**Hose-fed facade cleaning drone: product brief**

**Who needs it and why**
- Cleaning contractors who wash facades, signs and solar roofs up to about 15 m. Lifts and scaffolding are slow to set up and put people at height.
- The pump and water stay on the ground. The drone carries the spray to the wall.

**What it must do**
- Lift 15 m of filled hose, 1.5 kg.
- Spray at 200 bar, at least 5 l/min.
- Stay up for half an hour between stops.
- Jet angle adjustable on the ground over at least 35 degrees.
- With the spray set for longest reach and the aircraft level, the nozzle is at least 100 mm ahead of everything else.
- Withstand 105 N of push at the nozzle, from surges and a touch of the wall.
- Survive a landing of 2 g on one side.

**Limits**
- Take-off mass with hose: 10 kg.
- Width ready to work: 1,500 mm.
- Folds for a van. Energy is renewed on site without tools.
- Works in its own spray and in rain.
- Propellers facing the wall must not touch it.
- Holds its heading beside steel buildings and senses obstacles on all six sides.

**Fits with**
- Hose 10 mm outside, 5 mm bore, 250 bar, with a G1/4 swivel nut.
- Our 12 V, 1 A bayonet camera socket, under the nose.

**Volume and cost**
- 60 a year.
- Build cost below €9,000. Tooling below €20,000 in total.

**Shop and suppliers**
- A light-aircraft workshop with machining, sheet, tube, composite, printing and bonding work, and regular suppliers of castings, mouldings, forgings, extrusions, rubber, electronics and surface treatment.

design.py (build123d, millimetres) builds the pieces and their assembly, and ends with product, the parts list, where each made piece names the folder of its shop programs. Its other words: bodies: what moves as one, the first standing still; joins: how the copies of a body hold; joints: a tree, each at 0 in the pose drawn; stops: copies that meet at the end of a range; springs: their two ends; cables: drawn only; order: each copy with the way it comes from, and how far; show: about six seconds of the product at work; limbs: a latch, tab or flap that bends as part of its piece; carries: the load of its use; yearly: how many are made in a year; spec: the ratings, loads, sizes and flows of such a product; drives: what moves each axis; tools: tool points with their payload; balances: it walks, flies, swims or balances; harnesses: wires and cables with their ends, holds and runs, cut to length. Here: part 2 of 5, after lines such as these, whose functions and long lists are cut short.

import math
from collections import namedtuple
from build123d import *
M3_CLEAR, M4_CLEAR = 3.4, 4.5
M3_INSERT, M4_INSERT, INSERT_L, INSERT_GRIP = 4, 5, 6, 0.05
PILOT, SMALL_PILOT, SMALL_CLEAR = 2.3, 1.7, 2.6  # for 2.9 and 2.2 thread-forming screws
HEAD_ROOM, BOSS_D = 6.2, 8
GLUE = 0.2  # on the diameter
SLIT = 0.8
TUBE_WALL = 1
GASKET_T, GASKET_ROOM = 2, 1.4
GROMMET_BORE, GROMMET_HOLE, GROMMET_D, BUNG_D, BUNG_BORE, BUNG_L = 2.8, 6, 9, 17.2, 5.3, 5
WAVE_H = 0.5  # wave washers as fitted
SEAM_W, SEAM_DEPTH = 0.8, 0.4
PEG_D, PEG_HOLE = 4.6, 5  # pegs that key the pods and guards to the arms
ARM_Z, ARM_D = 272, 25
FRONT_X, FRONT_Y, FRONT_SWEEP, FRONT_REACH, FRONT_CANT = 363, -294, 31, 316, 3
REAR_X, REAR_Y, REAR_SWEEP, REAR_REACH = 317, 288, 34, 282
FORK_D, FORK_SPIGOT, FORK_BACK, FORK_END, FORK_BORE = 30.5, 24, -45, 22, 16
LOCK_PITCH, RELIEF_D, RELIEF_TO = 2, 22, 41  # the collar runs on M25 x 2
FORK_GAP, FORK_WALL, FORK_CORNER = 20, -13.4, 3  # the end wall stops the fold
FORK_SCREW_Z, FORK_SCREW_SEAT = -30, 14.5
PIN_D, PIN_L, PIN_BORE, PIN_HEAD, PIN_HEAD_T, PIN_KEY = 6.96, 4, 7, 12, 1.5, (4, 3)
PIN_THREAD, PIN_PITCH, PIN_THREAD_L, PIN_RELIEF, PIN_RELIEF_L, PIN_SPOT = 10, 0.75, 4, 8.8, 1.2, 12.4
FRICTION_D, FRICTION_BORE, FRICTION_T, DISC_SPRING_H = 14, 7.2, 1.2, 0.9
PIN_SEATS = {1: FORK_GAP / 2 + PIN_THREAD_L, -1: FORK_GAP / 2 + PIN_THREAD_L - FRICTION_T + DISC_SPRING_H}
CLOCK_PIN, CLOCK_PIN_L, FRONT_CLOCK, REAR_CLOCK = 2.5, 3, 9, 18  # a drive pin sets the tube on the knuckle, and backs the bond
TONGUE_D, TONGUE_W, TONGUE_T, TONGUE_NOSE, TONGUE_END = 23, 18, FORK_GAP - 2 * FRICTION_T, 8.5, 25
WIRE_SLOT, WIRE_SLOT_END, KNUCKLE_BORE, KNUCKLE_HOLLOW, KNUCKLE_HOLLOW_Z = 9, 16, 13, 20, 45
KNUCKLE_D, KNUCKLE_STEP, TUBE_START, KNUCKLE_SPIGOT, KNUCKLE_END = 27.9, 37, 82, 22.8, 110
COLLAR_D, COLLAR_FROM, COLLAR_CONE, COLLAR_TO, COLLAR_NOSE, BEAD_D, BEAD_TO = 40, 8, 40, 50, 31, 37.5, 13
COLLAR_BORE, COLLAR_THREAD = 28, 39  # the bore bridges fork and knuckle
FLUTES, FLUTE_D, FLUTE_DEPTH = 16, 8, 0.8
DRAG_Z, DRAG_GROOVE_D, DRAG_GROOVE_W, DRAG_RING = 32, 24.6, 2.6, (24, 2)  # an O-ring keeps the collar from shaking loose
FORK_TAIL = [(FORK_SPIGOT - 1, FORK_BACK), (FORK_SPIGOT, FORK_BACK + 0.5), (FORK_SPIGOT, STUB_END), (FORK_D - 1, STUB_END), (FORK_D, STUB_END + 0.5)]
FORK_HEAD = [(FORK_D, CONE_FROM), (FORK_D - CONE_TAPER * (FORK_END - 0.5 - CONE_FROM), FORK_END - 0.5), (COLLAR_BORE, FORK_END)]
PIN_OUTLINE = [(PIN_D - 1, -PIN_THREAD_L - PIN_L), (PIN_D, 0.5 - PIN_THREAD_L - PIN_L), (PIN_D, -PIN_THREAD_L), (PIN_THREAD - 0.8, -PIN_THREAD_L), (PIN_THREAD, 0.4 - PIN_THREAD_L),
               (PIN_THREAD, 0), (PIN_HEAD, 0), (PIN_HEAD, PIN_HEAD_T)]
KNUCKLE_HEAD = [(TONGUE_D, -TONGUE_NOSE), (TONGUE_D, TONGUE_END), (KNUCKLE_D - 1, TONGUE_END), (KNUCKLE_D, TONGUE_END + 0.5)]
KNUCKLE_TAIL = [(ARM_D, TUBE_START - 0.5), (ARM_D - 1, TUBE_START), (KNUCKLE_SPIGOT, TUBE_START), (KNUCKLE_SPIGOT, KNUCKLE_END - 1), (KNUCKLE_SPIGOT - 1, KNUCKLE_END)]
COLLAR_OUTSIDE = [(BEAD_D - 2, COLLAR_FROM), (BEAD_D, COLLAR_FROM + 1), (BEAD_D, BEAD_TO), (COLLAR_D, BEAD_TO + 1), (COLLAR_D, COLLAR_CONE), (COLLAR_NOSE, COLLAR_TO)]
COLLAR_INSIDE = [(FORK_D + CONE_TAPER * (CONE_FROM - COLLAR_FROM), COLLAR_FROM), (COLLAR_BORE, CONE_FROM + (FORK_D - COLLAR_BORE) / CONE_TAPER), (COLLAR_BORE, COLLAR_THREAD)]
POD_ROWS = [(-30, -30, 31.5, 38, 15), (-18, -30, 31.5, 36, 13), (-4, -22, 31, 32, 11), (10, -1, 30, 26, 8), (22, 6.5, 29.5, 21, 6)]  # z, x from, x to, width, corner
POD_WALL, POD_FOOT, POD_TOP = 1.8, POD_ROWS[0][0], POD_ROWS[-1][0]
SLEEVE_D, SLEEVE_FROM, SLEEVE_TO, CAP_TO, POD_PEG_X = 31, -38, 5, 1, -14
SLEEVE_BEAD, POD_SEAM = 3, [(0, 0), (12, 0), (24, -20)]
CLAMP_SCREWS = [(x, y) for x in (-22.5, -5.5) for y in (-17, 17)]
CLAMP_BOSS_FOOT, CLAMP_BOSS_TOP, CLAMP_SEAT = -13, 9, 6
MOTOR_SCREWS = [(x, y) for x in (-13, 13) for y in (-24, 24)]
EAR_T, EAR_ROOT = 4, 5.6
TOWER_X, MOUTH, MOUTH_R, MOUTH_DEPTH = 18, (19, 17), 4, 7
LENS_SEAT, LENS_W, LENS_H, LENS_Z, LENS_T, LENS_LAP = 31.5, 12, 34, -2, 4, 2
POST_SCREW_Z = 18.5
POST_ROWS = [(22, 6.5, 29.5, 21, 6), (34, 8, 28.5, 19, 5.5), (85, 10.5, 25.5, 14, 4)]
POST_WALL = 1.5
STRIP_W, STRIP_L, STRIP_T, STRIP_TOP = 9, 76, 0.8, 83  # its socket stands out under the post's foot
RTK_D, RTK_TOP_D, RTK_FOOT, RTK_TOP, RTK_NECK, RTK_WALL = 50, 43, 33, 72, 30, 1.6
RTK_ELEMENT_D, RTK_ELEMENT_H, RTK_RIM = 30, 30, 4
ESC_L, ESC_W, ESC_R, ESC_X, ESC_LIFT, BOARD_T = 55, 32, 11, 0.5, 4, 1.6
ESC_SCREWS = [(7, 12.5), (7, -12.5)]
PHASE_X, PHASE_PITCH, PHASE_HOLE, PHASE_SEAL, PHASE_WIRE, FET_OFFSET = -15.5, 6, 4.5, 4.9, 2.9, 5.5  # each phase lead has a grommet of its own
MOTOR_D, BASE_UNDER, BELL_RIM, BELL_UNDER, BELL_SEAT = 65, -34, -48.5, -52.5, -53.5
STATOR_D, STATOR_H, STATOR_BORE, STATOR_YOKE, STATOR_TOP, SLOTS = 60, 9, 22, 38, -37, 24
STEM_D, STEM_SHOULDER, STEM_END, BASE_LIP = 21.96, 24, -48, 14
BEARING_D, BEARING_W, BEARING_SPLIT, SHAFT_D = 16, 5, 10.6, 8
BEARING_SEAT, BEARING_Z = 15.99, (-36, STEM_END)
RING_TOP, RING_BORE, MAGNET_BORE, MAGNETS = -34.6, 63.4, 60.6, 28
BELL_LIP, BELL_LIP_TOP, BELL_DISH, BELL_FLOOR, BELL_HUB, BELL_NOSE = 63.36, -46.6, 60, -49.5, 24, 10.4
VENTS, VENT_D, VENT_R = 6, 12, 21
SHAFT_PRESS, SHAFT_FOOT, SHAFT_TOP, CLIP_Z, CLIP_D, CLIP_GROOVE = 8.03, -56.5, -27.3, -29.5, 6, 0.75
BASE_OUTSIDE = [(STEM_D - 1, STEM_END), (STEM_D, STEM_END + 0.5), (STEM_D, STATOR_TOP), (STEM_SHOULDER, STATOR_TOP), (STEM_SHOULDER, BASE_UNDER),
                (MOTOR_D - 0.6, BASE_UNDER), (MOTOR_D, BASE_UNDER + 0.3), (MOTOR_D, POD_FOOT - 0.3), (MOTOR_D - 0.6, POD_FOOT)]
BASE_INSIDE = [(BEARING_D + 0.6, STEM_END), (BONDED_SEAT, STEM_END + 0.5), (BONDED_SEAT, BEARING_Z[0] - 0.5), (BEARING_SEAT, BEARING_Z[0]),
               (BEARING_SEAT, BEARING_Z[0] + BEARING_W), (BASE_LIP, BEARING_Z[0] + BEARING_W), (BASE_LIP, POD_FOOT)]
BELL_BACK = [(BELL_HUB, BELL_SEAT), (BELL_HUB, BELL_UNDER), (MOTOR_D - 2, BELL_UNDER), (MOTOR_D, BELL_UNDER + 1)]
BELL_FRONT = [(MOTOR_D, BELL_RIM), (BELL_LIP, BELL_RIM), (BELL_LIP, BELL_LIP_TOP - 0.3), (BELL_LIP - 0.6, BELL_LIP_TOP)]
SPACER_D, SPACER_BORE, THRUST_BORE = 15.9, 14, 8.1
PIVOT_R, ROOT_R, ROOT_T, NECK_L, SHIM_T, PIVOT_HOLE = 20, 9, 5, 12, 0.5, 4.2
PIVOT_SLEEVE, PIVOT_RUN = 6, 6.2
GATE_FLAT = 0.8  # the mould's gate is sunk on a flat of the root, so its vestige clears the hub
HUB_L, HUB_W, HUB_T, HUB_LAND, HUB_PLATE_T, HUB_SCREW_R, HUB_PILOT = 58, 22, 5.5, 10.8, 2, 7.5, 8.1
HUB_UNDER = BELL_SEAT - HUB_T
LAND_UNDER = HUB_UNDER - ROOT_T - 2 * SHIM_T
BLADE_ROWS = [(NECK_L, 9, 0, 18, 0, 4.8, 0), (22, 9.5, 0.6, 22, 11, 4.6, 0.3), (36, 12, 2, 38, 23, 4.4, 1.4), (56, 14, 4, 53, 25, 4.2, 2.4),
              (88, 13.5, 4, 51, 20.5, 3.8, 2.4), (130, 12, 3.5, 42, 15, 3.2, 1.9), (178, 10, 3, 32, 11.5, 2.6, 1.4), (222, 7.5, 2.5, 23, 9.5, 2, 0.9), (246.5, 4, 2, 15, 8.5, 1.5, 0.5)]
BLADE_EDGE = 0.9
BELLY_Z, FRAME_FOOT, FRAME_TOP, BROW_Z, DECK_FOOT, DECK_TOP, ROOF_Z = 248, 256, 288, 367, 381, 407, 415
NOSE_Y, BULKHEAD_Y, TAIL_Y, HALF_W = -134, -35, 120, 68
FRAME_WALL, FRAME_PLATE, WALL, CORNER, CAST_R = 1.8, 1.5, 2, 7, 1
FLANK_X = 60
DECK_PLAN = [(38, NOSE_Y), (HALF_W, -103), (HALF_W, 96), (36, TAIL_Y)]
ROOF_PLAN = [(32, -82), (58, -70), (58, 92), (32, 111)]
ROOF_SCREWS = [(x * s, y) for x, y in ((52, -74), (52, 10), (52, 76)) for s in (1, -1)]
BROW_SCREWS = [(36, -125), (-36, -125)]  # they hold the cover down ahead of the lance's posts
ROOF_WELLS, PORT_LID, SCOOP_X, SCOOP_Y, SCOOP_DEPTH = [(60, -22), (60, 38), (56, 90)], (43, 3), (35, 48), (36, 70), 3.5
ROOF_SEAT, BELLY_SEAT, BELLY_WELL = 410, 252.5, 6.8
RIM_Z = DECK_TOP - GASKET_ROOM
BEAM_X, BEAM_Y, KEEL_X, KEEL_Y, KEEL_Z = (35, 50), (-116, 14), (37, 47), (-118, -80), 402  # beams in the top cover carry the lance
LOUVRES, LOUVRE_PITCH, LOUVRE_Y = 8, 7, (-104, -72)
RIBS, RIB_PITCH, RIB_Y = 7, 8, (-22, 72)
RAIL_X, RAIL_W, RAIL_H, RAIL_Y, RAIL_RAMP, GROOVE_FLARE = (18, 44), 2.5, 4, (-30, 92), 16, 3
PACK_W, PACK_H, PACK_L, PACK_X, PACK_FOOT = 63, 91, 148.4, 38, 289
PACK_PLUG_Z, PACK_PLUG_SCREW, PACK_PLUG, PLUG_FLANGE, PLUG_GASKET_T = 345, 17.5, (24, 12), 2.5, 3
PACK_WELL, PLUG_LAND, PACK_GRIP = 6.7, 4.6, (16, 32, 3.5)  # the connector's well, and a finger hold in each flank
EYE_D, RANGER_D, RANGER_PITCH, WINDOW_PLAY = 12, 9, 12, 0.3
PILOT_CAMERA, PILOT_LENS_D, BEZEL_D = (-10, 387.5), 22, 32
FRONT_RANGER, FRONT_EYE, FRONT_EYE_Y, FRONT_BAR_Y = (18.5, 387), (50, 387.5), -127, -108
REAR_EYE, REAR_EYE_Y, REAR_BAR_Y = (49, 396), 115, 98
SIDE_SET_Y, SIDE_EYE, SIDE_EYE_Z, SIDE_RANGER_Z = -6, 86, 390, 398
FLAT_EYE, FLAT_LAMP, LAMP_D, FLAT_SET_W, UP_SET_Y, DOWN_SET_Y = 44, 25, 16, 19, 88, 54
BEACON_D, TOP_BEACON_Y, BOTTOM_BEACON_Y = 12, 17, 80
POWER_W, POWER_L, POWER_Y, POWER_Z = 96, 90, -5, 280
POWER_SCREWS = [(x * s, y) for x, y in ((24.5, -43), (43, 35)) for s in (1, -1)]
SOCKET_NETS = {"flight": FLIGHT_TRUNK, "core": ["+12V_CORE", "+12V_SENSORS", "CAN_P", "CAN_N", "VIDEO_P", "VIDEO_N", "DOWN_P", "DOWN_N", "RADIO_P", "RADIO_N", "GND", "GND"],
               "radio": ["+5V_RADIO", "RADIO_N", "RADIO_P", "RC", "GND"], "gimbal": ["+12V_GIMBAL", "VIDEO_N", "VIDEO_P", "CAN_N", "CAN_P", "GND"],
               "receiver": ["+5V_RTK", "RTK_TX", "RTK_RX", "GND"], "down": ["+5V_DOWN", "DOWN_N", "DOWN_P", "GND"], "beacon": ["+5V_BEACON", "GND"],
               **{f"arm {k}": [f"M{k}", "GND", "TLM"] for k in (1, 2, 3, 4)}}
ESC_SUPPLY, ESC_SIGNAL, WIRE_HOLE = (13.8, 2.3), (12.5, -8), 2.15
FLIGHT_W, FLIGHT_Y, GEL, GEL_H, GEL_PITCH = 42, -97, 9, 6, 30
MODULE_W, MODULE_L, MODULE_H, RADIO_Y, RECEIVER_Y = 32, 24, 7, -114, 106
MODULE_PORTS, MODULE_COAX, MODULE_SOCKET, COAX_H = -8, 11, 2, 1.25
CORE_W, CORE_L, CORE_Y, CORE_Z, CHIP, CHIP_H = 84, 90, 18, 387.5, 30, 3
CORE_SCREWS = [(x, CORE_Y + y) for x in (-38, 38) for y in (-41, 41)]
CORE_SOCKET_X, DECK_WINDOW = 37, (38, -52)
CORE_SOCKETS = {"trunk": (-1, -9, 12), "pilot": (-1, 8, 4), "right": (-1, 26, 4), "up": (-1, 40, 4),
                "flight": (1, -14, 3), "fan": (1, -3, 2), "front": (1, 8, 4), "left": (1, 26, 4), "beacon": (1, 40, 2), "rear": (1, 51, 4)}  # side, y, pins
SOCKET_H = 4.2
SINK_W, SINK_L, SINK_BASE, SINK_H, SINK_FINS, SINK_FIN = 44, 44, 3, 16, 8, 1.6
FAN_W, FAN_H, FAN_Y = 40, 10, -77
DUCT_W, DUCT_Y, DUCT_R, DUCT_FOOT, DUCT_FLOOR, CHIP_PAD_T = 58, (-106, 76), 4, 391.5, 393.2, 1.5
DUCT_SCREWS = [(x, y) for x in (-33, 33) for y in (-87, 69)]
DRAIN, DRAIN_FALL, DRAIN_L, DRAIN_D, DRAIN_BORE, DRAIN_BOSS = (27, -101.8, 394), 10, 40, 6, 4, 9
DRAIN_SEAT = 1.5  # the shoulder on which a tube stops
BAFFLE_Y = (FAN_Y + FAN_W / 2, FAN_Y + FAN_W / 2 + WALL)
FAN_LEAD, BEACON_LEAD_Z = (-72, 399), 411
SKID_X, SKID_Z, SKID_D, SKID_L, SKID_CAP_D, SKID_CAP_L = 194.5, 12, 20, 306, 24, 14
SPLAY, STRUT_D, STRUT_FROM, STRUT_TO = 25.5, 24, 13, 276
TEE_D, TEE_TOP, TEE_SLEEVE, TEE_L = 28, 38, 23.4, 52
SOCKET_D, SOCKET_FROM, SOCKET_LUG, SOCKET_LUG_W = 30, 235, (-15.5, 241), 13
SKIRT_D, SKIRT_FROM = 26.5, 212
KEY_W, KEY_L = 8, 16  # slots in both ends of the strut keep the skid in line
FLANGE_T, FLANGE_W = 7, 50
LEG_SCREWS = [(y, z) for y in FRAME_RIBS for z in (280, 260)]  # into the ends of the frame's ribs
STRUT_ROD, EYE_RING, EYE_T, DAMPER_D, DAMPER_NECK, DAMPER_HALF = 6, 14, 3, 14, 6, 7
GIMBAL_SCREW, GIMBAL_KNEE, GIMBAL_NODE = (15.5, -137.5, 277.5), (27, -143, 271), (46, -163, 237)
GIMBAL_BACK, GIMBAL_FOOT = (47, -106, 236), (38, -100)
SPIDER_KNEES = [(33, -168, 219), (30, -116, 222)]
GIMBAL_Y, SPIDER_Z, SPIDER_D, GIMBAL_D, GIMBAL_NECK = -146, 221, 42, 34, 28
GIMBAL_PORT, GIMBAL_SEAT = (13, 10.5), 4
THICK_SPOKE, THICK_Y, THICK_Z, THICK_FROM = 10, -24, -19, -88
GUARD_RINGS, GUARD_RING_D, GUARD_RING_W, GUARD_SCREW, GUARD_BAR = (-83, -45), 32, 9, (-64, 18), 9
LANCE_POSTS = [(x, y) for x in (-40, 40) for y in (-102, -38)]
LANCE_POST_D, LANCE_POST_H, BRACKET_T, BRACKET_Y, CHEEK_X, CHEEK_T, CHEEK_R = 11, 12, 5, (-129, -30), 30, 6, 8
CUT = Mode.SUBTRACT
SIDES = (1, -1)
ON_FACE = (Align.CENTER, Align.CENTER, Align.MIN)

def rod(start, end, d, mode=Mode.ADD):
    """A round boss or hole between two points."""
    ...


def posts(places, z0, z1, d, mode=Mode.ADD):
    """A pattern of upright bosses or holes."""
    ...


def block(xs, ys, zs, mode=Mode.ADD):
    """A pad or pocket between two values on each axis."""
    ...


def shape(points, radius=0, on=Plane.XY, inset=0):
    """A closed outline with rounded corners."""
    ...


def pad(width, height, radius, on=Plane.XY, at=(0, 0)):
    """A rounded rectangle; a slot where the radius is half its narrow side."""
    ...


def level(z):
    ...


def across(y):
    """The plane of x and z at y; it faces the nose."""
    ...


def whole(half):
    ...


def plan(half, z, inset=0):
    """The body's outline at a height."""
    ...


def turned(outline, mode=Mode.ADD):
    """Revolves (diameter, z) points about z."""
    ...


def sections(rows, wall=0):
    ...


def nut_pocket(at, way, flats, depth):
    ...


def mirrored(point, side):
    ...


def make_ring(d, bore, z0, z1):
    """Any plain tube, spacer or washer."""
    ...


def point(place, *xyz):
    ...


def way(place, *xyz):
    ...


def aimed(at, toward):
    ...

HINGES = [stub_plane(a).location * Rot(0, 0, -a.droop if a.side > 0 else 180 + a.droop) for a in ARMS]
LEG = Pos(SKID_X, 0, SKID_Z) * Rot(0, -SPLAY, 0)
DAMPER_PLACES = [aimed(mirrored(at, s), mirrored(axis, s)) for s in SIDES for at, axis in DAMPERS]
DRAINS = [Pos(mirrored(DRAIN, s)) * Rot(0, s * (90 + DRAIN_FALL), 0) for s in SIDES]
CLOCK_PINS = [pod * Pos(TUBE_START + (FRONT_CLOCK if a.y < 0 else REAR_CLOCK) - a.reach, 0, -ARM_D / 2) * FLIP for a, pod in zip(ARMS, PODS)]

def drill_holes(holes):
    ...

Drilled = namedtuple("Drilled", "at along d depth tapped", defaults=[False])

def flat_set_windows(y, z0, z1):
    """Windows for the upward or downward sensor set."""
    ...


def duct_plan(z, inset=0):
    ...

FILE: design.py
def make_air_duct():
    inner = DUCT_W / 2 - WALL
    with BuildPart() as part:
        extrude(duct_plan(DUCT_FOOT), RIM_Z - DUCT_FOOT)
        for x, y in DUCT_SCREWS[2:]:
            extrude(pad(2 * x + 6, 6, 3, level(DUCT_FOOT), (0, y)), DUCT_FLOOR - DUCT_FOOT)
        posts(DUCT_SCREWS, DUCT_FOOT, DUCT_FLOOR, SMALL_CLEAR, CUT)
        with Locations(*DRAINS):
            posts([(0, 0)], -DRAIN_D, DRAIN_SEAT + DRAIN_D, DRAIN_BOSS)
        extrude(duct_plan(DUCT_FLOOR, WALL), RIM_Z - DUCT_FLOOR, mode=CUT)
        # The baffle parts intake from exhaust; water passes it by two notches
        block((-inner, inner), BAFFLE_Y, (DUCT_FLOOR, RIM_Z))
        block((-14, 14), BAFFLE_Y, (DUCT_FLOOR + 1, DUCT_FLOOR + FAN_H - 1), CUT)
        for s in SIDES:
            block((s * (inner - 3), s * inner), BAFFLE_Y, (DUCT_FLOOR, DUCT_FLOOR + 2), CUT)
        extrude(pad(CHIP + 4, CHIP + 4, 2, level(DUCT_FOOT), (0, CORE_Y)), WALL, mode=CUT)  # the heat sink's base closes this window
        with Locations(*DRAINS):  # the bore's sill lies below the floor
            posts([(0, 0)], -DRAIN_BORE, DRAIN_SEAT, DRAIN_BORE, CUT)
            posts([(0, 0)], DRAIN_SEAT, DRAIN_SEAT + DRAIN_D, DRAIN_D + GLUE, CUT)
        rod((inner, *FAN_LEAD), (DUCT_W / 2, *FAN_LEAD), GROMMET_HOLE, CUT)
    return part.part


def make_top_gasket():
    with BuildPart() as part:
        extrude(plan(DECK_PLAN, 0, 0.5), GASKET_T)
        extrude(plan(DECK_PLAN, 0, WALL + 0.5), GASKET_T, mode=CUT)
    return part.part


def make_duct_gasket():
    with BuildPart() as part:
        extrude(duct_plan(0), GASKET_T)
        extrude(duct_plan(0, WALL), GASKET_T, mode=CUT)
    return part.part


def make_drain_tube():
    return make_ring(DRAIN_D, DRAIN_BORE, DRAIN_SEAT, DRAIN_L)


def scoop(side, wall=0):
    """The section of a scoop beside the ribs, at its rear end."""
    inner, outer = side * (SCOOP_X[0] - wall), side * SCOOP_X[1]
    return shape([(inner, ROOF_Z + 1), (inner, ROOF_Z - SCOOP_DEPTH - wall), (outer, ROOF_Z - wall), (outer, ROOF_Z + 1)], on=across(SCOOP_Y[1] + wall))


def make_top_cover():
    under = ROOF_Z - WALL
    with BuildPart() as part:
        loft([plan(DECK_PLAN, DECK_TOP), plan(DECK_PLAN, DECK_TOP + 3, 2), plan(ROOF_PLAN, ROOF_Z)], ruled=True)
        with BuildPart(mode=CUT):  # the hollow leaves the duct's walls, the beams and a pad under the brow
            loft([plan(DECK_PLAN, DECK_TOP, 2.5), plan(DECK_PLAN, DECK_TOP + 1, 3.5), plan(ROOF_PLAN, under, 1)], ruled=True)
            extrude(duct_plan(DECK_TOP) - duct_plan(DECK_TOP, WALL), ROOF_Z - DECK_TOP, mode=CUT)
            block((-DUCT_W / 2, DUCT_W / 2), BAFFLE_Y, (DECK_TOP, ROOF_Z), CUT)
            block((-BEAM_X[1], BEAM_X[1]), (NOSE_Y, NOSE_Y + 20), (DECK_TOP, ROOF_Z), CUT)
            for s in SIDES:
                block((s * BEAM_X[0], s * BEAM_X[1]), BEAM_Y, (DECK_TOP, ROOF_Z), CUT)
                posts([(s * x, y) for x, y in ROOF_WELLS], under - WALL, ROOF_Z, HEAD_ROOM, CUT)
                extrude(scoop(s, WALL), SCOOP_Y[1] - SCOOP_Y[0] + 2 * WALL, mode=CUT)
        for s in SIDES:
            block((s * KEEL_X[0], s * KEEL_X[1]), KEEL_Y, (KEEL_Z, DECK_TOP))
        with BuildSketch(level(ROOF_Z)):
            with Locations((0, sum(RIB_Y) / 2)), GridLocations(RIB_PITCH, 0, RIBS, 1):
                SlotOverall(RIB_Y[1] - RIB_Y[0], 3.5, rotation=90)
            with Locations((0, TOP_BEACON_Y)):
                Circle(BEACON_D - 1)
        extrude(amount=1.5)
        posts(LANCE_POSTS, DECK_TOP, ROOF_Z, LANCE_POST_D)
        posts(LANCE_POSTS, ROOF_Z - INSERT_L - 0.5, ROOF_Z, M3_INSERT, CUT)
        posts(ROOF_SCREWS, DECK_TOP, under + 0.4, BOSS_D + 1)
        posts(ROOF_SCREWS + BROW_SCREWS, DECK_TOP, ROOF_Z, M3_CLEAR, CUT)
        posts(ROOF_SCREWS + BROW_SCREWS, ROOF_SEAT, ROOF_Z, HEAD_ROOM, CUT)
        # Air comes in by the louvres, and leaves between the ribs behind the heat sink
        with BuildSketch(level(DECK_TOP)):
            with Locations((0, sum(LOUVRE_Y) / 2)), GridLocations(LOUVRE_PITCH, 0, LOUVRES, 1):
                RectangleRounded(3.6, LOUVRE_Y[1] - LOUVRE_Y[0], 1.5)
            with Locations((0, 56)), GridLocations(RIB_PITCH, 0, RIBS - 1, 1):
                RectangleRounded(3.6, 30, 1)
        extrude(amount=ROOF_Z - DECK_TOP, mode=CUT)
        # Blind slots in the brow, scoops, screw wells, and the seams of two port lids, which stay shut
        with BuildSketch(level(DECK_TOP + 1.5)):
            with Locations((0, NOSE_Y + 13)), GridLocations(33, 0, 2, 1):
                RectangleRounded(27, 10, 1.5)
        extrude(amount=ROOF_Z - DECK_TOP, mode=CUT)
        for s in SIDES:
            extrude(scoop(s), SCOOP_Y[1] - SCOOP_Y[0], mode=CUT)
            posts([(s * x, y) for x, y in ROOF_WELLS], under - 0.5, ROOF_Z, M3_CLEAR, CUT)
            lid = mirrored(PORT_LID, s)
            extrude(pad(15, 40, 2.5, level(ROOF_Z), lid) - pad(15 - 2 * SEAM_W, 40 - 2 * SEAM_W, 2.5 - SEAM_W, level(ROOF_Z), lid), -2 * SEAM_DEPTH, mode=CUT)
        rod((0, TOP_BEACON_Y, BEACON_LEAD_Z), (DUCT_W / 2, TOP_BEACON_Y, BEACON_LEAD_Z), SMALL_CLEAR, CUT)  # the beacon's lead is potted here
        flat_set_windows(UP_SET_Y, under, ROOF_Z)
        posts([(0, TOP_BEACON_Y)], under, ROOF_Z + 2, BEACON_D + WINDOW_PLAY, CUT)
    return part.part


def make_pack():
    """Its connector end lies at y = 0; the grooves suit either bay."""
    plug_z = PACK_PLUG_Z - PACK_FOOT
    with BuildPart() as part:
        block((-PACK_W / 2, PACK_W / 2), (0, PACK_L), (0, PACK_H))
        fillet(part.edges(), 3)
        for x in [s * (PACK_X - rail) for rail in RAIL_X for s in SIDES]:
            half = [(RAIL_W / 2 + 0.5 + GROOVE_FLARE, 0), (RAIL_W / 2 + 0.5, RAIL_RAMP), (RAIL_W / 2 + 0.5, PACK_L - 12)]
            extrude(shape([(x + dx, y) for dx, y in whole(half)]), FRAME_TOP + RAIL_H - PACK_FOOT, mode=CUT)
        for s in SIDES:
            extrude(pad(*PACK_GRIP[:2], 4, Plane.YZ.offset(s * PACK_W / 2), (PACK_L - PACK_GRIP[0], PACK_H - 26)), -s * PACK_GRIP[2], mode=CUT)
        block((-23, 23), (0, PACK_WELL), (plug_z - 9, plug_z + 9), CUT)
        block((-PACK_PLUG[0] / 2 - 0.2, PACK_PLUG[0] / 2 + 0.2), (0, 12), (plug_z - PACK_PLUG[1] / 2 - 0.2, plug_z + PACK_PLUG[1] / 2 + 0.2), CUT)
    return part.part


def make_pack_connector():
    with BuildPart() as part:
        extrude(pad(44, 17, 3), PLUG_FLANGE)
        extrude(pad(PACK_PLUG[0] + 4.5, PACK_PLUG[1] + 5, 3), PLUG_LAND)
        extrude(pad(*PACK_PLUG, 1, level(-8)), 14)
        with GridLocations(4, 0, 6, 1):
            Box(1, 9, 12, align=ON_FACE)
        posts([(s * PACK_PLUG_SCREW, 0) for s in SIDES], 0, PLUG_FLANGE, M3_CLEAR, CUT)
    return part.part


def make_connector_gasket():
    """The pack squeezes it round the blades."""
    with BuildPart() as part:
        extrude(pad(PACK_PLUG[0] + 4.5, PACK_PLUG[1] + 5, 3), PLUG_GASKET_T)
        extrude(pad(*PACK_PLUG, 1), PLUG_GASKET_T, mode=CUT)
    return part.part


# ---------------------------------------------------------------- sensors and electronics
def eye(start, end, d):
    """A lens barrel with its glass set back."""
    rod(start, end, d)
    rod(end, Vector(end) + (Vector(start) - Vector(end)).normalized() * 0.8, d * 0.6, CUT)


def make_front_set():
    x, z = FRONT_RANGER
    with BuildPart() as part:
        block((-FRONT_EYE[0] - 6.5, FRONT_EYE[0] + 6.5), (FRONT_BAR_Y - 3, FRONT_BAR_Y + 1), (FRONT_EYE[1] - 3.5, FRONT_EYE[1] + 11))
        block((x - 7, x + 7), (NOSE_Y + WALL, FRONT_BAR_Y - 12), (z - 12, z + 12))
        block((x - 5, x + 5), (FRONT_BAR_Y - 12, FRONT_BAR_Y), (z, z + 10))
        for s in SIDES:
            eye((s * FRONT_EYE[0], FRONT_BAR_Y - 3, FRONT_EYE[1]), (s * FRONT_EYE[0], FRONT_EYE_Y + 1, FRONT_EYE[1]), EYE_D)
            rod((x, NOSE_Y + WALL, z + s * RANGER_PITCH / 2), (x, NOSE_Y - 2, z + s * RANGER_PITCH / 2), RANGER_D)
    return part.part


def make_pilot_camera():
    with BuildPart() as part:
        extrude(pad(27, 27, 3), -10)
        turned([(0, 0), (PILOT_LENS_D, 0), (PILOT_LENS_D, 4.5), (PILOT_LENS_D - 3, 4.5), (14, 3), (9, 4.2), (0, 4.8)])
    return part.part


def make_rear_set():
    x, z = REAR_EYE
    with BuildPart() as part:
        block((-x - 6.5, x + 6.5), (REAR_BAR_Y - 1, REAR_BAR_Y + 3), (z - 7, z + 7))
        block((-14, 14), (REAR_BAR_Y, TAIL_Y - WALL), (z - 7, z + 7))
        for s in SIDES:
            eye((s * x, REAR_BAR_Y + 3, z), (s * x, REAR_EYE_Y - 1, z), EYE_D)
            rod((s * RANGER_PITCH / 2, TAIL_Y - WALL, z), (s * RANGER_PITCH / 2, TAIL_Y, z), RANGER_D)
    return part.part


def make_side_set():
    inner = HALF_W - WALL
    with BuildPart() as part:
        block((inner - 6, inner), (-SIDE_EYE - 6.5, SIDE_EYE + 6.5), (SIDE_EYE_Z - 6.5, SIDE_RANGER_Z + 5.5))
        for s in SIDES:
            eye((inner, s * SIDE_EYE, SIDE_EYE_Z), (HALF_W + 1.5, s * SIDE_EYE, SIDE_EYE_Z), EYE_D)
            rod((inner, s * RANGER_PITCH / 2, SIDE_RANGER_Z), (HALF_W, s * RANGER_PITCH / 2, SIDE_RANGER_Z), RANGER_D)
    return part.part


def make_flat_set():
    with BuildPart() as part:
        extrude(pad(2 * FLAT_EYE + 15, FLAT_SET_W, FLAT_SET_W / 2), -7)
        for s in SIDES:
            eye((s * FLAT_EYE, 0, 0), (s * FLAT_EYE, 0, WALL), EYE_D)
            posts([(s * FLAT_LAMP, 0)], 0, WALL + 0.5, LAMP_D)
            posts([(s * RANGER_PITCH / 2, 0)], 0, WALL, RANGER_D)
    return part.part


def make_beacon():
    with BuildPart() as part:
        posts([(0, 0)], 0, 8, BEACON_D)
        fillet(part.edges().sort_by(Axis.Z)[-1], 3.5)
        posts([(0, 0)], -3, 0, BEACON_D + 6)
    return part.part


def make_board(width, length, radius, holes=(), hole_d=3.2, at=(0, 0), thickness=BOARD_T):
    with BuildPart() as part:
        extrude(pad(width, length, radius, at=at), thickness)
        if holes:
            posts(holes, 0, thickness, hole_d, CUT)
    return part.part


def make_power_board():
    return make_board(POWER_W, POWER_L, 3, POWER_SCREWS, at=(0, POWER_Y))


def make_flight_board():
    return make_board(FLIGHT_W, FLIGHT_W, 3)


ESC_INLETS = [(ESC_SUPPLY[0], s * ESC_SUPPLY[1]) for s in SIDES]
ESC_PHASES = [(PHASE_X, k * PHASE_PITCH) for k in (-1, 0, 1)]


def make_speed_controller():
    with BuildPart() as part:
        add(make_board(ESC_L, ESC_W, ESC_R, ESC_SCREWS, 2.2, (ESC_X, 0)))
        posts(ESC_INLETS + ESC_PHASES, 0, BOARD_T, WIRE_HOLE, CUT)
    return part.part


def make_antenna_strip():
    return make_board(STRIP_W, STRIP_L, 1, thickness=STRIP_T)


def gh_socket(pins):
    """A JST GH socket."""
    Box(3.25 + 1.25 * pins, 4.25, SOCKET_H, align=ON_FACE)


def make_module(pins):
    """The cased radio, and the satellite receiver of the same size."""
    with BuildPart() as part:
        extrude(pad(MODULE_W, MODULE_L, 2), MODULE_H)
        chamfer(part.edges().group_by(Axis.Z)[-1], 0.6)
        with Locations((0, MODULE_PORTS, MODULE_H + MODULE_SOCKET - SOCKET_H)):
            gh_socket(pins)
        posts([(s * MODULE_COAX, MODULE_PORTS) for s in SIDES], MODULE_H, MODULE_H + COAX_H, 2)  # U.FL
    return part.part


def make_processor():
    with BuildPart() as part:
        extrude(pad(CORE_W, CORE_L, 3, at=(0, CORE_Y)), BOARD_T)
        extrude(pad(CHIP, CHIP, 1, level(BOARD_T), (0, CORE_Y)), CHIP_H)
        for side, y, pins in CORE_SOCKETS.values():
            with Locations(Pos(side * CORE_SOCKET_X, y, BOARD_T) * Rot(0, 0, 90)):
                gh_socket(pins)
        posts(CORE_SCREWS, 0, BOARD_T, SMALL_CLEAR, CUT)
    return part.part


def sink_outline():
    pitch = (SINK_W - SINK_FIN) / (SINK_FINS - 1)
    comb = [(SINK_W / 2 - k * pitch - dx, z) for k in range(SINK_FINS) for dx, z in ((0, SINK_BASE), (0, SINK_H), (SINK_FIN, SINK_H), (SINK_FIN, SINK_BASE))]
    return [(-SINK_W / 2, 0), (SINK_W / 2, 0)] + comb[1:-1]


def make_heat_sink():
    with BuildPart() as part:
        extrude(shape(sink_outline()), SINK_L / 2, both=True)
    return part.part


def make_blower():
    with BuildPart() as part:
        extrude(pad(FAN_W, FAN_W, 5), FAN_H)
        turned([(14, 2), (32, 2), (32, FAN_H), (14, FAN_H)], CUT)
        block((-13, 13), (9, FAN_W / 2), (2, FAN_H - 1.5), CUT)
        with Locations((0, 0, 2)), PolarLocations(11, 15):
            Box(8.5, 0.8, FAN_H - 3, rotation=(0, 0, 20), align=ON_FACE)
    return part.part


def make_slab(xs, ys, zs):
    with BuildPart() as part:
        block(xs, ys, zs)
    return part.part


# ---------------------------------------------------------------- arm fold
def make_fork():
    with BuildPart() as part:
        turned(FORK_TAIL + FORK_HEAD + [(FORK_BORE, FORK_END), (FORK_BORE, FORK_BACK + 1), (FORK_BORE + 2, FORK_BACK)])
        extrude(pad(FORK_GAP, 2 * FORK_END, FORK_CORNER, Plane.YZ.offset(-TONGUE_W / 2), (0, FORK_WALL + FORK_END)), FORK_D, mode=CUT)
        rod((0, -FORK_D, 0), (0, FORK_D, 0), PIN_THREAD, CUT)
        for s, seat in PIN_SEATS.items():
            rod((0, s * seat, 0), (0, s * FORK_D, 0), PIN_SPOT, CUT)
        rod((0, -FORK_D, FORK_SCREW_Z), (0, FORK_D, FORK_SCREW_Z), 3, CUT)
    return part.part


def make_hinge_pin():
    """It screws into the fork's cheek up to its head, with medium-strength thread lock, so it stays in flight and an arm comes off with a key."""
    flats, depth = PIN_KEY
    with BuildPart() as part:
        turned([(0, PIN_OUTLINE[0][1])] + PIN_OUTLINE + [(0, PIN_HEAD_T)])
        turned([(PIN_RELIEF, 0), (PIN_THREAD, 0), (PIN_THREAD, -PIN_RELIEF_L), (PIN_RELIEF, -PIN_RELIEF_L)], CUT)
        posts([(0, 0)], PIN_HEAD_T, PIN_HEAD_T - depth - 0.5, flats, CUT)
        with BuildSketch(level(PIN_HEAD_T)):
            RegularPolygon(flats / 2, 6, major_radius=False)
        extrude(amount=-depth, mode=CUT)
    return part.part


def make_friction_washer():
    return make_ring(FRICTION_D, FRICTION_BORE, 0, FRICTION_T)


# One knuckle suits all arms: a tube's hole meets only that of its own arm, and covers the others
CLOCK_HOLES = [Drilled(point(place, 0, 0, 0), way(place, 0, 0, -1), CLOCK_PIN, CLOCK_PIN_L + 2) for place in (hinge.inverse() * pin for hinge, pin in zip(HINGES, CLOCK_PINS))]


def make_knuckle():
    cone = (KNUCKLE_HOLLOW - KNUCKLE_BORE) / 2 / math.tan(math.radians(70))
    with BuildPart() as part:
        relief = [(KNUCKLE_D, KNUCKLE_STEP), (RELIEF_D, KNUCKLE_STEP), (RELIEF_D, RELIEF_TO), (ARM_D, RELIEF_TO)]
        groove = [(d, DRAG_Z + s * DRAG_GROOVE_W / 2) for d, s in ((KNUCKLE_D, -1), (DRAG_GROOVE_D, -1), (DRAG_GROOVE_D, 1), (KNUCKLE_D, 1))]
        turned(KNUCKLE_HEAD + groove + relief + KNUCKLE_TAIL + [(KNUCKLE_HOLLOW, KNUCKLE_END), (KNUCKLE_HOLLOW, KNUCKLE_HOLLOW_Z), (KNUCKLE_BORE, KNUCKLE_HOLLOW_Z - cone), (KNUCKLE_BORE, -TONGUE_NOSE)])
        with BuildSketch(level(-TONGUE_NOSE)):  # the tongue's four flats
            Circle(TONGUE_D)
            Rectangle(TONGUE_W, TONGUE_T, mode=CUT)
        extrude(amount=TONGUE_NOSE + TONGUE_END, mode=CUT)
        with BuildSketch(Plane.XZ):  # its round nose
            Rectangle(2 * TONGUE_D, TONGUE_D, align=(Align.CENTER, Align.MAX))
            Circle(TONGUE_W / 2, mode=CUT)
        extrude(amount=TONGUE_D, both=True, mode=CUT)
        block((-TONGUE_D, TONGUE_D), (-WIRE_SLOT / 2, WIRE_SLOT / 2), (-TONGUE_NOSE, WIRE_SLOT_END), CUT)
        rod((0, -TONGUE_D, 0), (0, TONGUE_D, 0), PIN_BORE, CUT)
        drill_holes(CLOCK_HOLES)
    return part.part


def make_lock_collar():
    with BuildPart() as part:
        turned(COLLAR_OUTSIDE + [(ARM_D, COLLAR_TO), (ARM_D, COLLAR_THREAD)] + COLLAR_INSIDE[::-1])
        with BuildSketch(level(COLLAR_FROM)):
            with PolarLocations((COLLAR_D + FLUTE_D) / 2 - FLUTE_DEPTH, FLUTES):
                Circle(FLUTE_D / 2)
        extrude(amount=COLLAR_TO - COLLAR_FROM, mode=CUT)
    return part.part


def make_tube(d, length):
    return make_ring(d, d - 2 * TUBE_WALL, 0, length)


FRONT_TUBE, REAR_TUBE = (FRONT_REACH - TUBE_START, (POD_PEG_X, *GUARD_RINGS), FRONT_CLOCK), (REAR_REACH - TUBE_START, (POD_PEG_X,), REAR_CLOCK)


def make_arm_tube(length, pegs, clock):
    tube = make_tube(ARM_D, length)
    with BuildPart() as part:
        add(tube)
        for from_end in pegs:
            rod((0, 0, length + from_end), (ARM_D, 0, length + from_end), PEG_HOLE, CUT)
        rod((0, 0, clock), (-ARM_D, 0, clock), CLOCK_PIN + WINDOW_PLAY, CUT)  # the grooved pin grips the knuckle, not the carbon
    return part.part


def make_front_arm_tube():
    return make_arm_tube(*FRONT_TUBE)


def make_rear_arm_tube():
    return make_arm_tube(*REAR_TUBE)


def arm_pegs(*places):
    posts([(x, 0) for x in places], ARM_D / 2 - 2 * TUBE_WALL, ARM_D / 2 + 1, PEG_D)

# ---------------------------------------------------------------- motor pod
def make_pod():
    with BuildPart() as part:
        loft(sections(POD_ROWS))
        extrude(shape(POD_SEAM + [(x + SEAM_W / 2, z + SEAM_W) for x, z in POD_SEAM[::-1]], on=Plane.XZ), SLEEVE_D, both=True, mode=CUT)
        loft(sections(POD_ROWS, SEAM_DEPTH))
        for x, y in MOTOR_SCREWS:
            extrude(pad(BOSS_D, 20, BOSS_D / 2, level(POD_FOOT), (x, y - math.copysign(6, y))), EAR_ROOT)
        posts(MOTOR_SCREWS, POD_FOOT + EAR_T, POD_FOOT + EAR_ROOT, HEAD_ROOM, CUT)
        extrude(pad(LENS_W + 1, LENS_H + 7, 3, Plane.YZ.offset(LENS_SEAT), (0, LENS_Z + 3)), -5)
        loft(sections(POD_ROWS, POD_WALL), mode=CUT)
        extrude(sections(POD_ROWS, -WINDOW_PLAY)[0], GASKET_ROOM, mode=CUT)  # the ears limit the gasket's squeeze
        extrude(pad(MOUTH[0] + 3, MOUTH[1] + 3, MOUTH_R + 1.5, level(POD_TOP), (TOWER_X, 0)), -MOUTH_DEPTH)
        extrude(pad(*MOUTH, MOUTH_R, level(POD_TOP), (TOWER_X, 0)), -MOUTH_DEPTH, mode=CUT)
        # Cradle for the tube, open upward for the cap
        rod((SLEEVE_FROM, 0, 0), (SLEEVE_TO, 0, 0), SLEEVE_D)
        rod((SLEEVE_FROM, 0, 0), (SLEEVE_FROM + SLEEVE_BEAD, 0, 0), SLEEVE_D + 2)
        posts(CLAMP_SCREWS, CLAMP_BOSS_FOOT, 0, BOSS_D)
        block((SLEEVE_FROM, CAP_TO + 0.3), (-SLEEVE_D, SLEEVE_D), (-SLIT / 2, POD_TOP), CUT)
        rod((SLEEVE_FROM, 0, 0), (0, 0, 0), ARM_D, CUT)
        rod((0, 0, 0), (SLEEVE_TO + 2, 0, 0), FORK_BORE, CUT)
        posts(CLAMP_SCREWS, -INSERT_L - 2, 0, M3_INSERT, CUT)
        posts(MOTOR_SCREWS, POD_FOOT, POD_FOOT + EAR_T, M3_CLEAR, CUT)
        extrude(pad(LENS_W - 2 * LENS_LAP, LENS_H - 2 * LENS_LAP, 2, Plane.YZ.offset(LENS_SEAT), (0, LENS_Z)), -6, mode=CUT)
        rod((LENS_SEAT, 0, POST_SCREW_Z), (TOWER_X, 0, POST_SCREW_Z), SMALL_CLEAR, CUT)
    return part.part


def make_pod_gasket():
    foot = [(0, *POD_ROWS[0][1:])]
    with BuildPart() as part:
        extrude(sections(foot)[0], GASKET_T)
        extrude(sections(foot, WALL)[0], GASKET_T, mode=CUT)
    return part.part


def make_pod_cap():
    with BuildPart() as part:
        rod((SLEEVE_FROM, 0, 0), (CAP_TO, 0, 0), SLEEVE_D)
        rod((SLEEVE_FROM, 0, 0), (SLEEVE_FROM + SLEEVE_BEAD, 0, 0), SLEEVE_D + 2)
        for x in {x for x, _ in CLAMP_SCREWS}:
            rod((x - 3, 0, 0), (x + 3, 0, 0), SLEEVE_D + 2)
        posts(CLAMP_SCREWS, 0, CLAMP_BOSS_TOP, BOSS_D + 0.5)
        split(bisect_by=level(SLIT / 2))
        rod((SLEEVE_FROM, 0, 0), (CAP_TO, 0, 0), ARM_D, CUT)
        arm_pegs(POD_PEG_X)
        posts(CLAMP_SCREWS, 0, CLAMP_SEAT, M3_CLEAR, CUT)
        posts(CLAMP_SCREWS, CLAMP_SEAT, SLEEVE_D, HEAD_ROOM, CUT)
    return part.part


def make_lamp_lens():
    with BuildPart() as part:
        extrude(pad(LENS_W, LENS_H, 3), LENS_T)
        fillet(part.edges().group_by(Axis.Z)[-1], 2)
        extrude(pad(LENS_W - 2 * LENS_LAP - WINDOW_PLAY, LENS_H - 2 * LENS_LAP - WINDOW_PLAY, 2), -2)
    return part.part


def pod_spigot():
    """The hollow foot by which an antenna stands in a pod, with a boss for its screw."""
    # It is bedded in sealant
    foot, outer = level(POD_TOP - MOUTH_DEPTH), TOWER_X + (MOUTH[0] - WINDOW_PLAY) / 2
    extrude(pad(MOUTH[0] - WINDOW_PLAY, MOUTH[1] - WINDOW_PLAY, MOUTH_R, foot, (TOWER_X, 0)), MOUTH_DEPTH + 1)
    extrude(pad(MOUTH[0] - 3.5, MOUTH[1] - 3.5, MOUTH_R - 1.5, foot, (TOWER_X, 0)), RTK_FOOT + RTK_RIM - POD_TOP + MOUTH_DEPTH, mode=CUT)
    rod((outer - 5.8, 0, POST_SCREW_Z), (outer - 0.5, 0, POST_SCREW_Z), 5.5)
    rod((outer - 5.8, 0, POST_SCREW_Z), (outer, 0, POST_SCREW_Z), SMALL_PILOT, CUT)


def make_antenna_post():
    with BuildPart() as part:
        loft(sections(POST_ROWS), ruled=True)
        fillet(part.edges().group_by(Axis.Z)[-1], 1.5)
        loft(sections([POST_ROWS[1], (STRIP_TOP - 8, *POST_ROWS[2][1:])], POST_WALL), mode=CUT)
        pod_spigot()
        block((TOWER_X - STRIP_T - GLUE, TOWER_X), (-(STRIP_W + GLUE) / 2, (STRIP_W + GLUE) / 2), (STRIP_TOP - 9, STRIP_TOP), CUT)
    return part.part


def make_rtk_foot():
    with BuildPart() as part:
        neck = [POD_ROWS[-1], (RTK_FOOT - 2, TOWER_X - RTK_NECK / 2, TOWER_X + RTK_NECK / 2, RTK_NECK - 2, 12)]
        loft(sections(neck))
        posts([(TOWER_X, 0)], RTK_FOOT - 2, RTK_FOOT, RTK_D - 2)
        posts([(TOWER_X, 0)], RTK_FOOT, RTK_FOOT + RTK_RIM, RTK_D - 3 * RTK_WALL - GLUE)
        chamfer(part.edges().group_by(Axis.Z)[-1], 0.5)
        posts([(TOWER_X, 0)], RTK_FOOT + 1, RTK_FOOT + RTK_RIM, RTK_ELEMENT_D + GLUE, CUT)
        pod_spigot()
    return part.part


def make_rtk_cap():
    seat = RTK_D - 3 * RTK_WALL
    with BuildPart() as part:
        turned([(0, RTK_FOOT), (RTK_D, RTK_FOOT), (RTK_TOP_D, RTK_TOP), (0, RTK_TOP)])
        fillet(part.edges().sort_by(Axis.Z)[-1], 3)
        turned([(0, RTK_FOOT), (seat, RTK_FOOT), (seat, RTK_FOOT + 2 * RTK_RIM), (RTK_TOP_D - 2 * RTK_WALL, RTK_TOP - WALL), (0, RTK_TOP - WALL)], CUT)
    return part.part


# ---------------------------------------------------------------- motor and propeller
def make_motor_base():
    with BuildPart() as part:
        turned(BASE_OUTSIDE + BASE_INSIDE[::-1])
        posts(MOTOR_SCREWS, BASE_UNDER, POD_FOOT, 3, CUT)
        posts(ESC_SCREWS, BASE_UNDER, POD_FOOT, 2, CUT)
        posts(ESC_PHASES, BASE_UNDER, POD_FOOT, PHASE_HOLE, CUT)
    return part.part


def make_stator():
    with BuildPart() as part:
        with BuildSketch(level(STATOR_TOP)):
            Circle(STATOR_D / 2)
            with PolarLocations(STATOR_D / 2, SLOTS, start_angle=180 / SLOTS):
                Rectangle(STATOR_D - STATOR_YOKE, 1, mode=CUT)
            Circle(STATOR_BORE / 2, mode=CUT)
        extrude(amount=-STATOR_H)
        with Locations((0, 0, STATOR_TOP - STATOR_H / 2)), PolarLocations((STATOR_D + STATOR_YOKE) / 4 - 0.5, SLOTS):  # coils
            Box(8.5, 3.8, STATOR_H + 4)
    return part.part


def make_magnet_ring():
    with BuildPart() as part:
        with BuildSketch(level(STATOR_TOP + 0.5)):
            Circle(RING_BORE / 2 + 0.2)
            Circle(MAGNET_BORE / 2, mode=CUT)
            with PolarLocations(RING_BORE / 2, MAGNETS):
                Rectangle(6, 1.4, mode=CUT)
        extrude(amount=-STATOR_H - 1)
        turned([(RING_BORE, BELL_RIM), (MOTOR_D, BELL_RIM), (MOTOR_D, RING_TOP), (RING_BORE, RING_TOP)])
    return part.part


HUB_SCREWS = [(0, s * HUB_SCREW_R) for s in SIDES]
BLADE_SCREWS = [(s * PIVOT_R, 0) for s in SIDES]


def make_bell():
    with BuildPart() as part:
        turned(BELL_BACK + BELL_FRONT + [(BELL_DISH, BELL_LIP_TOP), (BELL_DISH, BELL_FLOOR), (BELL_HUB, BELL_FLOOR), (BELL_HUB, BELL_RIM),
                                         (BELL_NOSE, BELL_RIM), (BELL_NOSE, STEM_END), (SHAFT_D, STEM_END), (SHAFT_D, BELL_SEAT + 0.4), (SHAFT_D + 0.8, BELL_SEAT)])
        with Locations((0, 0, BELL_FLOOR)), PolarLocations(VENT_R, VENTS):
            Hole(VENT_D / 2)
        posts(HUB_SCREWS, BELL_SEAT, BELL_RIM, 3, CUT)
    return part.part


def make_shaft():
    with BuildPart() as part:
        turned([(0, SHAFT_FOOT), (SHAFT_PRESS - 1, SHAFT_FOOT), (SHAFT_PRESS, SHAFT_FOOT + 0.5), (SHAFT_PRESS, STEM_END), (SHAFT_D, STEM_END),
                (SHAFT_D, SHAFT_TOP - 0.4), (SHAFT_D - 0.8, SHAFT_TOP), (0, SHAFT_TOP)])
        turned([(CLIP_D, CLIP_Z), (SHAFT_D, CLIP_Z), (SHAFT_D, CLIP_Z + CLIP_GROOVE), (CLIP_D, CLIP_Z + CLIP_GROOVE)], CUT)  # DIN 6799, size 6
    return part.part


def make_bearing_spacer():
    return make_ring(SPACER_D, SPACER_BORE, BEARING_Z[1] + BEARING_W, BEARING_Z[0])


def make_thrust_washer():
    return make_ring(BELL_NOSE, THRUST_BORE, BEARING_Z[0] + BEARING_W, CLIP_Z - WAVE_H)


def make_hub():
    with BuildPart() as part:
        extrude(pad(HUB_L, HUB_W, HUB_W / 2, level(HUB_UNDER)), HUB_T)
        block((-HUB_LAND, HUB_LAND), (-HUB_W / 2, HUB_W / 2), (LAND_UNDER, HUB_UNDER))  # the folded blades stop on this land
        posts([(0, 0)], LAND_UNDER, BELL_SEAT, HUB_PILOT, CUT)
        posts(HUB_SCREWS, LAND_UNDER, BELL_SEAT, M3_CLEAR, CUT)
        posts(BLADE_SCREWS, HUB_UNDER, BELL_SEAT, 4, CUT)
    return part.part


def make_hub_plate():
    with BuildPart() as part:
        extrude(pad(HUB_L, HUB_W, HUB_W / 2), HUB_PLATE_T)
        posts(HUB_SCREWS, 0, HUB_PLATE_T, M3_CLEAR, CUT)
        posts(BLADE_SCREWS, 0, HUB_PLATE_T, PIVOT_HOLE, CUT)
    return part.part


def make_pivot_sleeve():
    """The blade's screw clamps it between hub and plate, so the blade stays free."""
    return make_ring(PIVOT_SLEEVE, PIVOT_HOLE, LAND_UNDER, HUB_UNDER)


def blade_line(row, skin):
    """Points from leading to trailing edge: skin is 1 on the back, -1 on the face, 0 on the mean line."""
    span, lead_y, lead_z, chord, angle, thickness, camber = row
    points = []
    for f in (0, 0.04, 0.12, 0.3, 0.55, 0.8, 1):
        half = BLADE_EDGE / 2 + (thickness - BLADE_EDGE) * 1.3 * math.sqrt(f) * (1 - f)
        y = lead_y - f * chord * math.cos(math.radians(angle))
        z = lead_z - f * chord * math.sin(math.radians(angle)) + 4 * camber * f * (1 - f)
        points.append((span, y, z + skin * half))
    return points


def aerofoil(row):
    back, face = blade_line(row, 1), blade_line(row, -1)
    with BuildLine() as line:
        Spline(*back)
        Line(back[-1], face[-1])
        Spline(*face[::-1])
        Line(face[0], back[0])
    return Face(line.wire())


def make_blade_ccw():
    with BuildPart() as part:
        with BuildSketch():
            Circle(ROOT_R)
            Rectangle(NECK_L, 2 * ROOT_R, align=(Align.MIN, Align.CENTER))
            Circle(PIVOT_RUN / 2, mode=CUT)
            with Locations((-ROOT_R, 0)):
                Rectangle(2 * GATE_FLAT, 2 * ROOT_R, mode=CUT)
        extrude(amount=ROOT_T / 2, both=True)
        loft([aerofoil(row) for row in BLADE_ROWS])
    return part.part


def make_blade_cw():
    blade = make_blade_ccw()
    with BuildPart() as part:
        mirror(blade, Plane.XZ)
    return part.part


# ---------------------------------------------------------------- legs
def strut_key(end, inward):
    block((0.2 - KEY_W / 2, KEY_W / 2 - 0.2), (-STRUT_D / 2 - 1, STRUT_D / 2 + 1), (end, end + inward * (KEY_L - KEY_W / 2)))


def make_leg_socket():
    lug_x, lug_z = SOCKET_LUG
    with BuildPart() as part:
        with Locations(LEG):
            posts([(0, 0)], SOCKET_FROM, STRUT_TO + 40, SOCKET_D)
            posts([(0, 0)], SKIRT_FROM, SOCKET_FROM, SKIRT_D)
            posts([(0, 0)], SOCKET_FROM + 1, lug_z + 5, SOCKET_D + 3)
            block((lug_x - 4.5, 0), (-SOCKET_LUG_W / 2, SOCKET_LUG_W / 2), (lug_z - 4.5, lug_z + 4.5))
        extrude(pad(FLANGE_W, FRAME_TOP - FRAME_FOOT - 1, 4, Plane.YZ.offset(FLANK_X), (0, ARM_Z - 0.5)), FLANGE_T)
        block((FLANK_X, SKID_X), (-FLANGE_W, FLANGE_W), (0, FRAME_TOP - 1), Mode.INTERSECT)
        with Locations(LEG):
            posts([(0, 0)], SKIRT_FROM, STRUT_TO, STRUT_D, CUT)
            with Locations((0, 0, SKIRT_FROM)):
                Cone(STRUT_D / 2 + 0.4, STRUT_D / 2 - 0.2, 1, align=ON_FACE, mode=CUT)
            block((lug_x - 5, 0), (-SLIT, SLIT), (SKIRT_FROM, SOCKET_FROM + 26), CUT)
            rod((lug_x, -SOCKET_D, lug_z), (lug_x, SOCKET_D, lug_z), M3_CLEAR, CUT)
            rod((lug_x, -SOCKET_LUG_W / 2, lug_z), (lug_x, -SOCKET_D, lug_z), HEAD_ROOM, CUT)
            strut_key(STRUT_TO, -1)
        nut_pocket(point(LEG, lug_x, SOCKET_LUG_W / 2, lug_z), (0, 1, 0), 5.7, STRUT_D / 2)
        for y, z in LEG_SCREWS:
            rod((FLANK_X, y, z), (FLANK_X + FLANGE_T, y, z), M3_CLEAR, CUT)
    return part.part


def make_leg_strut():
    length = STRUT_TO - STRUT_FROM
    tube = make_tube(STRUT_D, length)
    with BuildPart() as part:
        add(tube)
        for end in (0, length):
            extrude(pad(KEY_W, 2 * KEY_L, KEY_W / 2, Plane.XZ, (0, end)), STRUT_D, both=True, mode=CUT)
    return part.part


def make_tee():
    with BuildPart() as part:
        rod((0, -TEE_L / 2, 0), (0, TEE_L / 2, 0), TEE_SLEEVE)
        chamfer(part.edges().filter_by(GeomType.CIRCLE), 0.6)
        loft([pad(TEE_SLEEVE - 3, TEE_L - 6, TEE_D, level(2)), pad(TEE_D - 3, TEE_D + 5, TEE_D, level(STRUT_FROM)), pad(TEE_D - 1.5, TEE_D - 0.5, TEE_D, level(TEE_TOP - 12))], ruled=True)  # blend
        turned([(0, 0), (TEE_SLEEVE - 1, 0), (TEE_D, STRUT_FROM - 1), (TEE_D, TEE_TOP - 0.6), (TEE_D - 1.2, TEE_TOP), (0, TEE_TOP)])
        posts([(0, 0)], STRUT_FROM, TEE_TOP, STRUT_D + GLUE, CUT)
        strut_key(STRUT_FROM, 1)
        rod((0, -TEE_L / 2, 0), (0, TEE_L / 2, 0), SKID_D + GLUE, CUT)
    return part.part


def make_skid():
    return make_tube(SKID_D, SKID_L)


def make_skid_cap():
    with BuildPart() as part:
        posts([(0, 0)], 3 - SKID_CAP_L, 3, SKID_CAP_D)
        fillet(part.edges().sort_by(Axis.Z)[-1], 3)
        posts([(0, 0)], 3 - SKID_CAP_L, 0, SKID_D - 0.5, CUT)
    return part.part


# ---------------------------------------------------------------- gimbal connector
def struts(*points):
    """Round bars from point to point, with a ball at each knee."""
    for before, knee in zip(points, points[1:-1]):
        with Locations(aimed(knee, Vector(knee) - Vector(before))):
            Sphere(STRUT_ROD / 2 + 0.3)
    for start, end in zip(points, points[1:]):
        rod(start, end, STRUT_ROD)


def damper_eye(place, end, toward):
    """A ring on one neck of a damper; gives the point of its rim where a strut from `toward` meets it."""
    centre = Plane(place).offset(end * (DAMPER_HALF + EYE_T / 2))
    rod(point(place, 0, 0, end * DAMPER_HALF), point(place, 0, 0, end * (DAMPER_HALF + EYE_T)), EYE_RING)
    rod(point(place, 0, 0, end * DAMPER_HALF), point(place, 0, 0, end * (DAMPER_HALF + EYE_T)), DAMPER_NECK, CUT)
    seen = centre.to_local_coords(Vector(toward))
    rim = centre.from_local_coords(Vector(seen.X, seen.Y, 0).normalized() * (EYE_RING / 2 + 2))
    with Locations(aimed(rim, Vector(toward) - rim)):
        Sphere(STRUT_ROD / 2 + 0.6)
    return rim


def make_gimbal_frame():
    with BuildPart() as part:
        for s, front, back in zip(SIDES, DAMPER_PLACES[::2], DAMPER_PLACES[1::2]):
            screw, knee, node, rear = (mirrored(p, s) for p in (GIMBAL_SCREW, GIMBAL_KNEE, GIMBAL_NODE, GIMBAL_BACK))
            struts(screw, knee, node, damper_eye(front, 1, node))
            struts(node, rear, damper_eye(back, 1, rear))
            rod(rear, (rear.X, rear.Y, BELLY_Z - 1), STRUT_ROD - 0.5)
            extrude(pad(19, 16, 4, level(BELLY_Z), (s * (GIMBAL_FOOT[0] + GIMBAL_BACK[0]) / 2, (GIMBAL_FOOT[1] + GIMBAL_BACK[1]) / 2)), -EYE_T)
            posts([(s * GIMBAL_FOOT[0], GIMBAL_FOOT[1])], BELLY_Z - EYE_T, BELLY_Z, M3_CLEAR, CUT)
            rod((screw.X, NOSE_Y, screw.Z), (screw.X, NOSE_Y - 7, screw.Z), BOSS_D + 1)
        for end in (GIMBAL_SCREW, GIMBAL_NODE):
            rod(mirrored(end, -1), end, STRUT_ROD - 0.5)
        for s in SIDES:
            x, _, z = mirrored(GIMBAL_SCREW, s)
            rod((x, NOSE_Y, z), (x, NOSE_Y - 12, z), M3_CLEAR, CUT)
            rod((x, NOSE_Y - GIMBAL_SEAT, z), (x, NOSE_Y - 12, z), HEAD_ROOM, CUT)
    return part.part


def make_gimbal_plate():
    centre = Vector(0, GIMBAL_Y, SPIDER_Z + 2)
    knees = [mirrored(knee, s) for s in SIDES for knee in SPIDER_KNEES]
    with BuildPart() as part:
        posts([(0, GIMBAL_Y)], SPIDER_Z - 3.5, SPIDER_Z + 6, SPIDER_D)
        for place, knee in zip(DAMPER_PLACES, knees):
            struts(centre + (knee - centre).normalized() * (GIMBAL_NECK / 2 - 2), knee, damper_eye(place, -1, knee))
        posts([(0, GIMBAL_Y)], SPIDER_Z, SPIDER_Z + 8, GIMBAL_NECK + GLUE, CUT)
        posts([(0, GIMBAL_Y)], SPIDER_Z - 8, SPIDER_Z, GIMBAL_D + 3, CUT)
    return part.part


def make_gimbal_socket():
    with BuildPart() as part:
        turned([(0, -17), (GIMBAL_D - 4, -17), (GIMBAL_D - 2, -16), (GIMBAL_D - 2, -9), (GIMBAL_D + 2, -9), (GIMBAL_D + 2, 0), (GIMBAL_NECK, 0), (GIMBAL_NECK, 11), (GIMBAL_NECK - 3, 13), (0, 13)])
        with Locations((0, 0, -5)), PolarLocations(GIMBAL_D / 2 + 1.5, 12):
            Box(2.4, 3, 6, mode=CUT)
        with Locations(Pos(0, GIMBAL_PORT[0] - SOCKET_H, GIMBAL_PORT[1]) * Rot(-90, 0, 0)):
            gh_socket(len(SOCKET_NETS["gimbal"]))
        block((-6, 6), (GIMBAL_PORT[0], GIMBAL_NECK), (GIMBAL_PORT[1] - 2.5, GIMBAL_PORT[1] + 2.5), CUT)
    return part.part


def make_damper():
    neck, flange = DAMPER_HALF + EYE_T, DAMPER_NECK + 3
    with BuildPart() as part:
        Sphere(DAMPER_D / 2)
        half = [(flange + 1, DAMPER_HALF), (DAMPER_NECK, DAMPER_HALF), (DAMPER_NECK, neck), (flange, neck), (4, neck + 2.5)]
        turned([(0, -neck - 2.5)] + [(d, -z) for d, z in half[::-1]] + half + [(4, neck + 14), (0, neck + 14)])
    return part.part


# ---------------------------------------------------------------- propeller guard
GUARD_SCREWS = [(GUARD_SCREW[0], s * GUARD_SCREW[1]) for s in SIDES]
SPOKE_SCREWS, SPOKE_SCREW_Z = [(x, THICK_Y) for x in GUARD_RINGS], THICK_Z - THICK_SPOKE / 2 - 6.5


def guard_rings(up):
    """Two half rings round the arm, joined by a bar on each side."""
    for x in GUARD_RINGS:
        rod((x - GUARD_RING_W / 2, 0, 0), (x + GUARD_RING_W / 2, 0, 0), GUARD_RING_D)
    for s in SIDES:
        block(GUARD_RINGS, (s * (ARM_D / 2 - 1), s * (ARM_D / 2 + GUARD_BAR)), (0, up * GUARD_BAR))
    block((GUARD_RINGS[0] - GUARD_RING_W, GUARD_RINGS[1] + GUARD_RING_W), (-GUARD_RING_D, GUARD_RING_D), (up * SLIT / 2, -up * GUARD_RING_D), CUT)
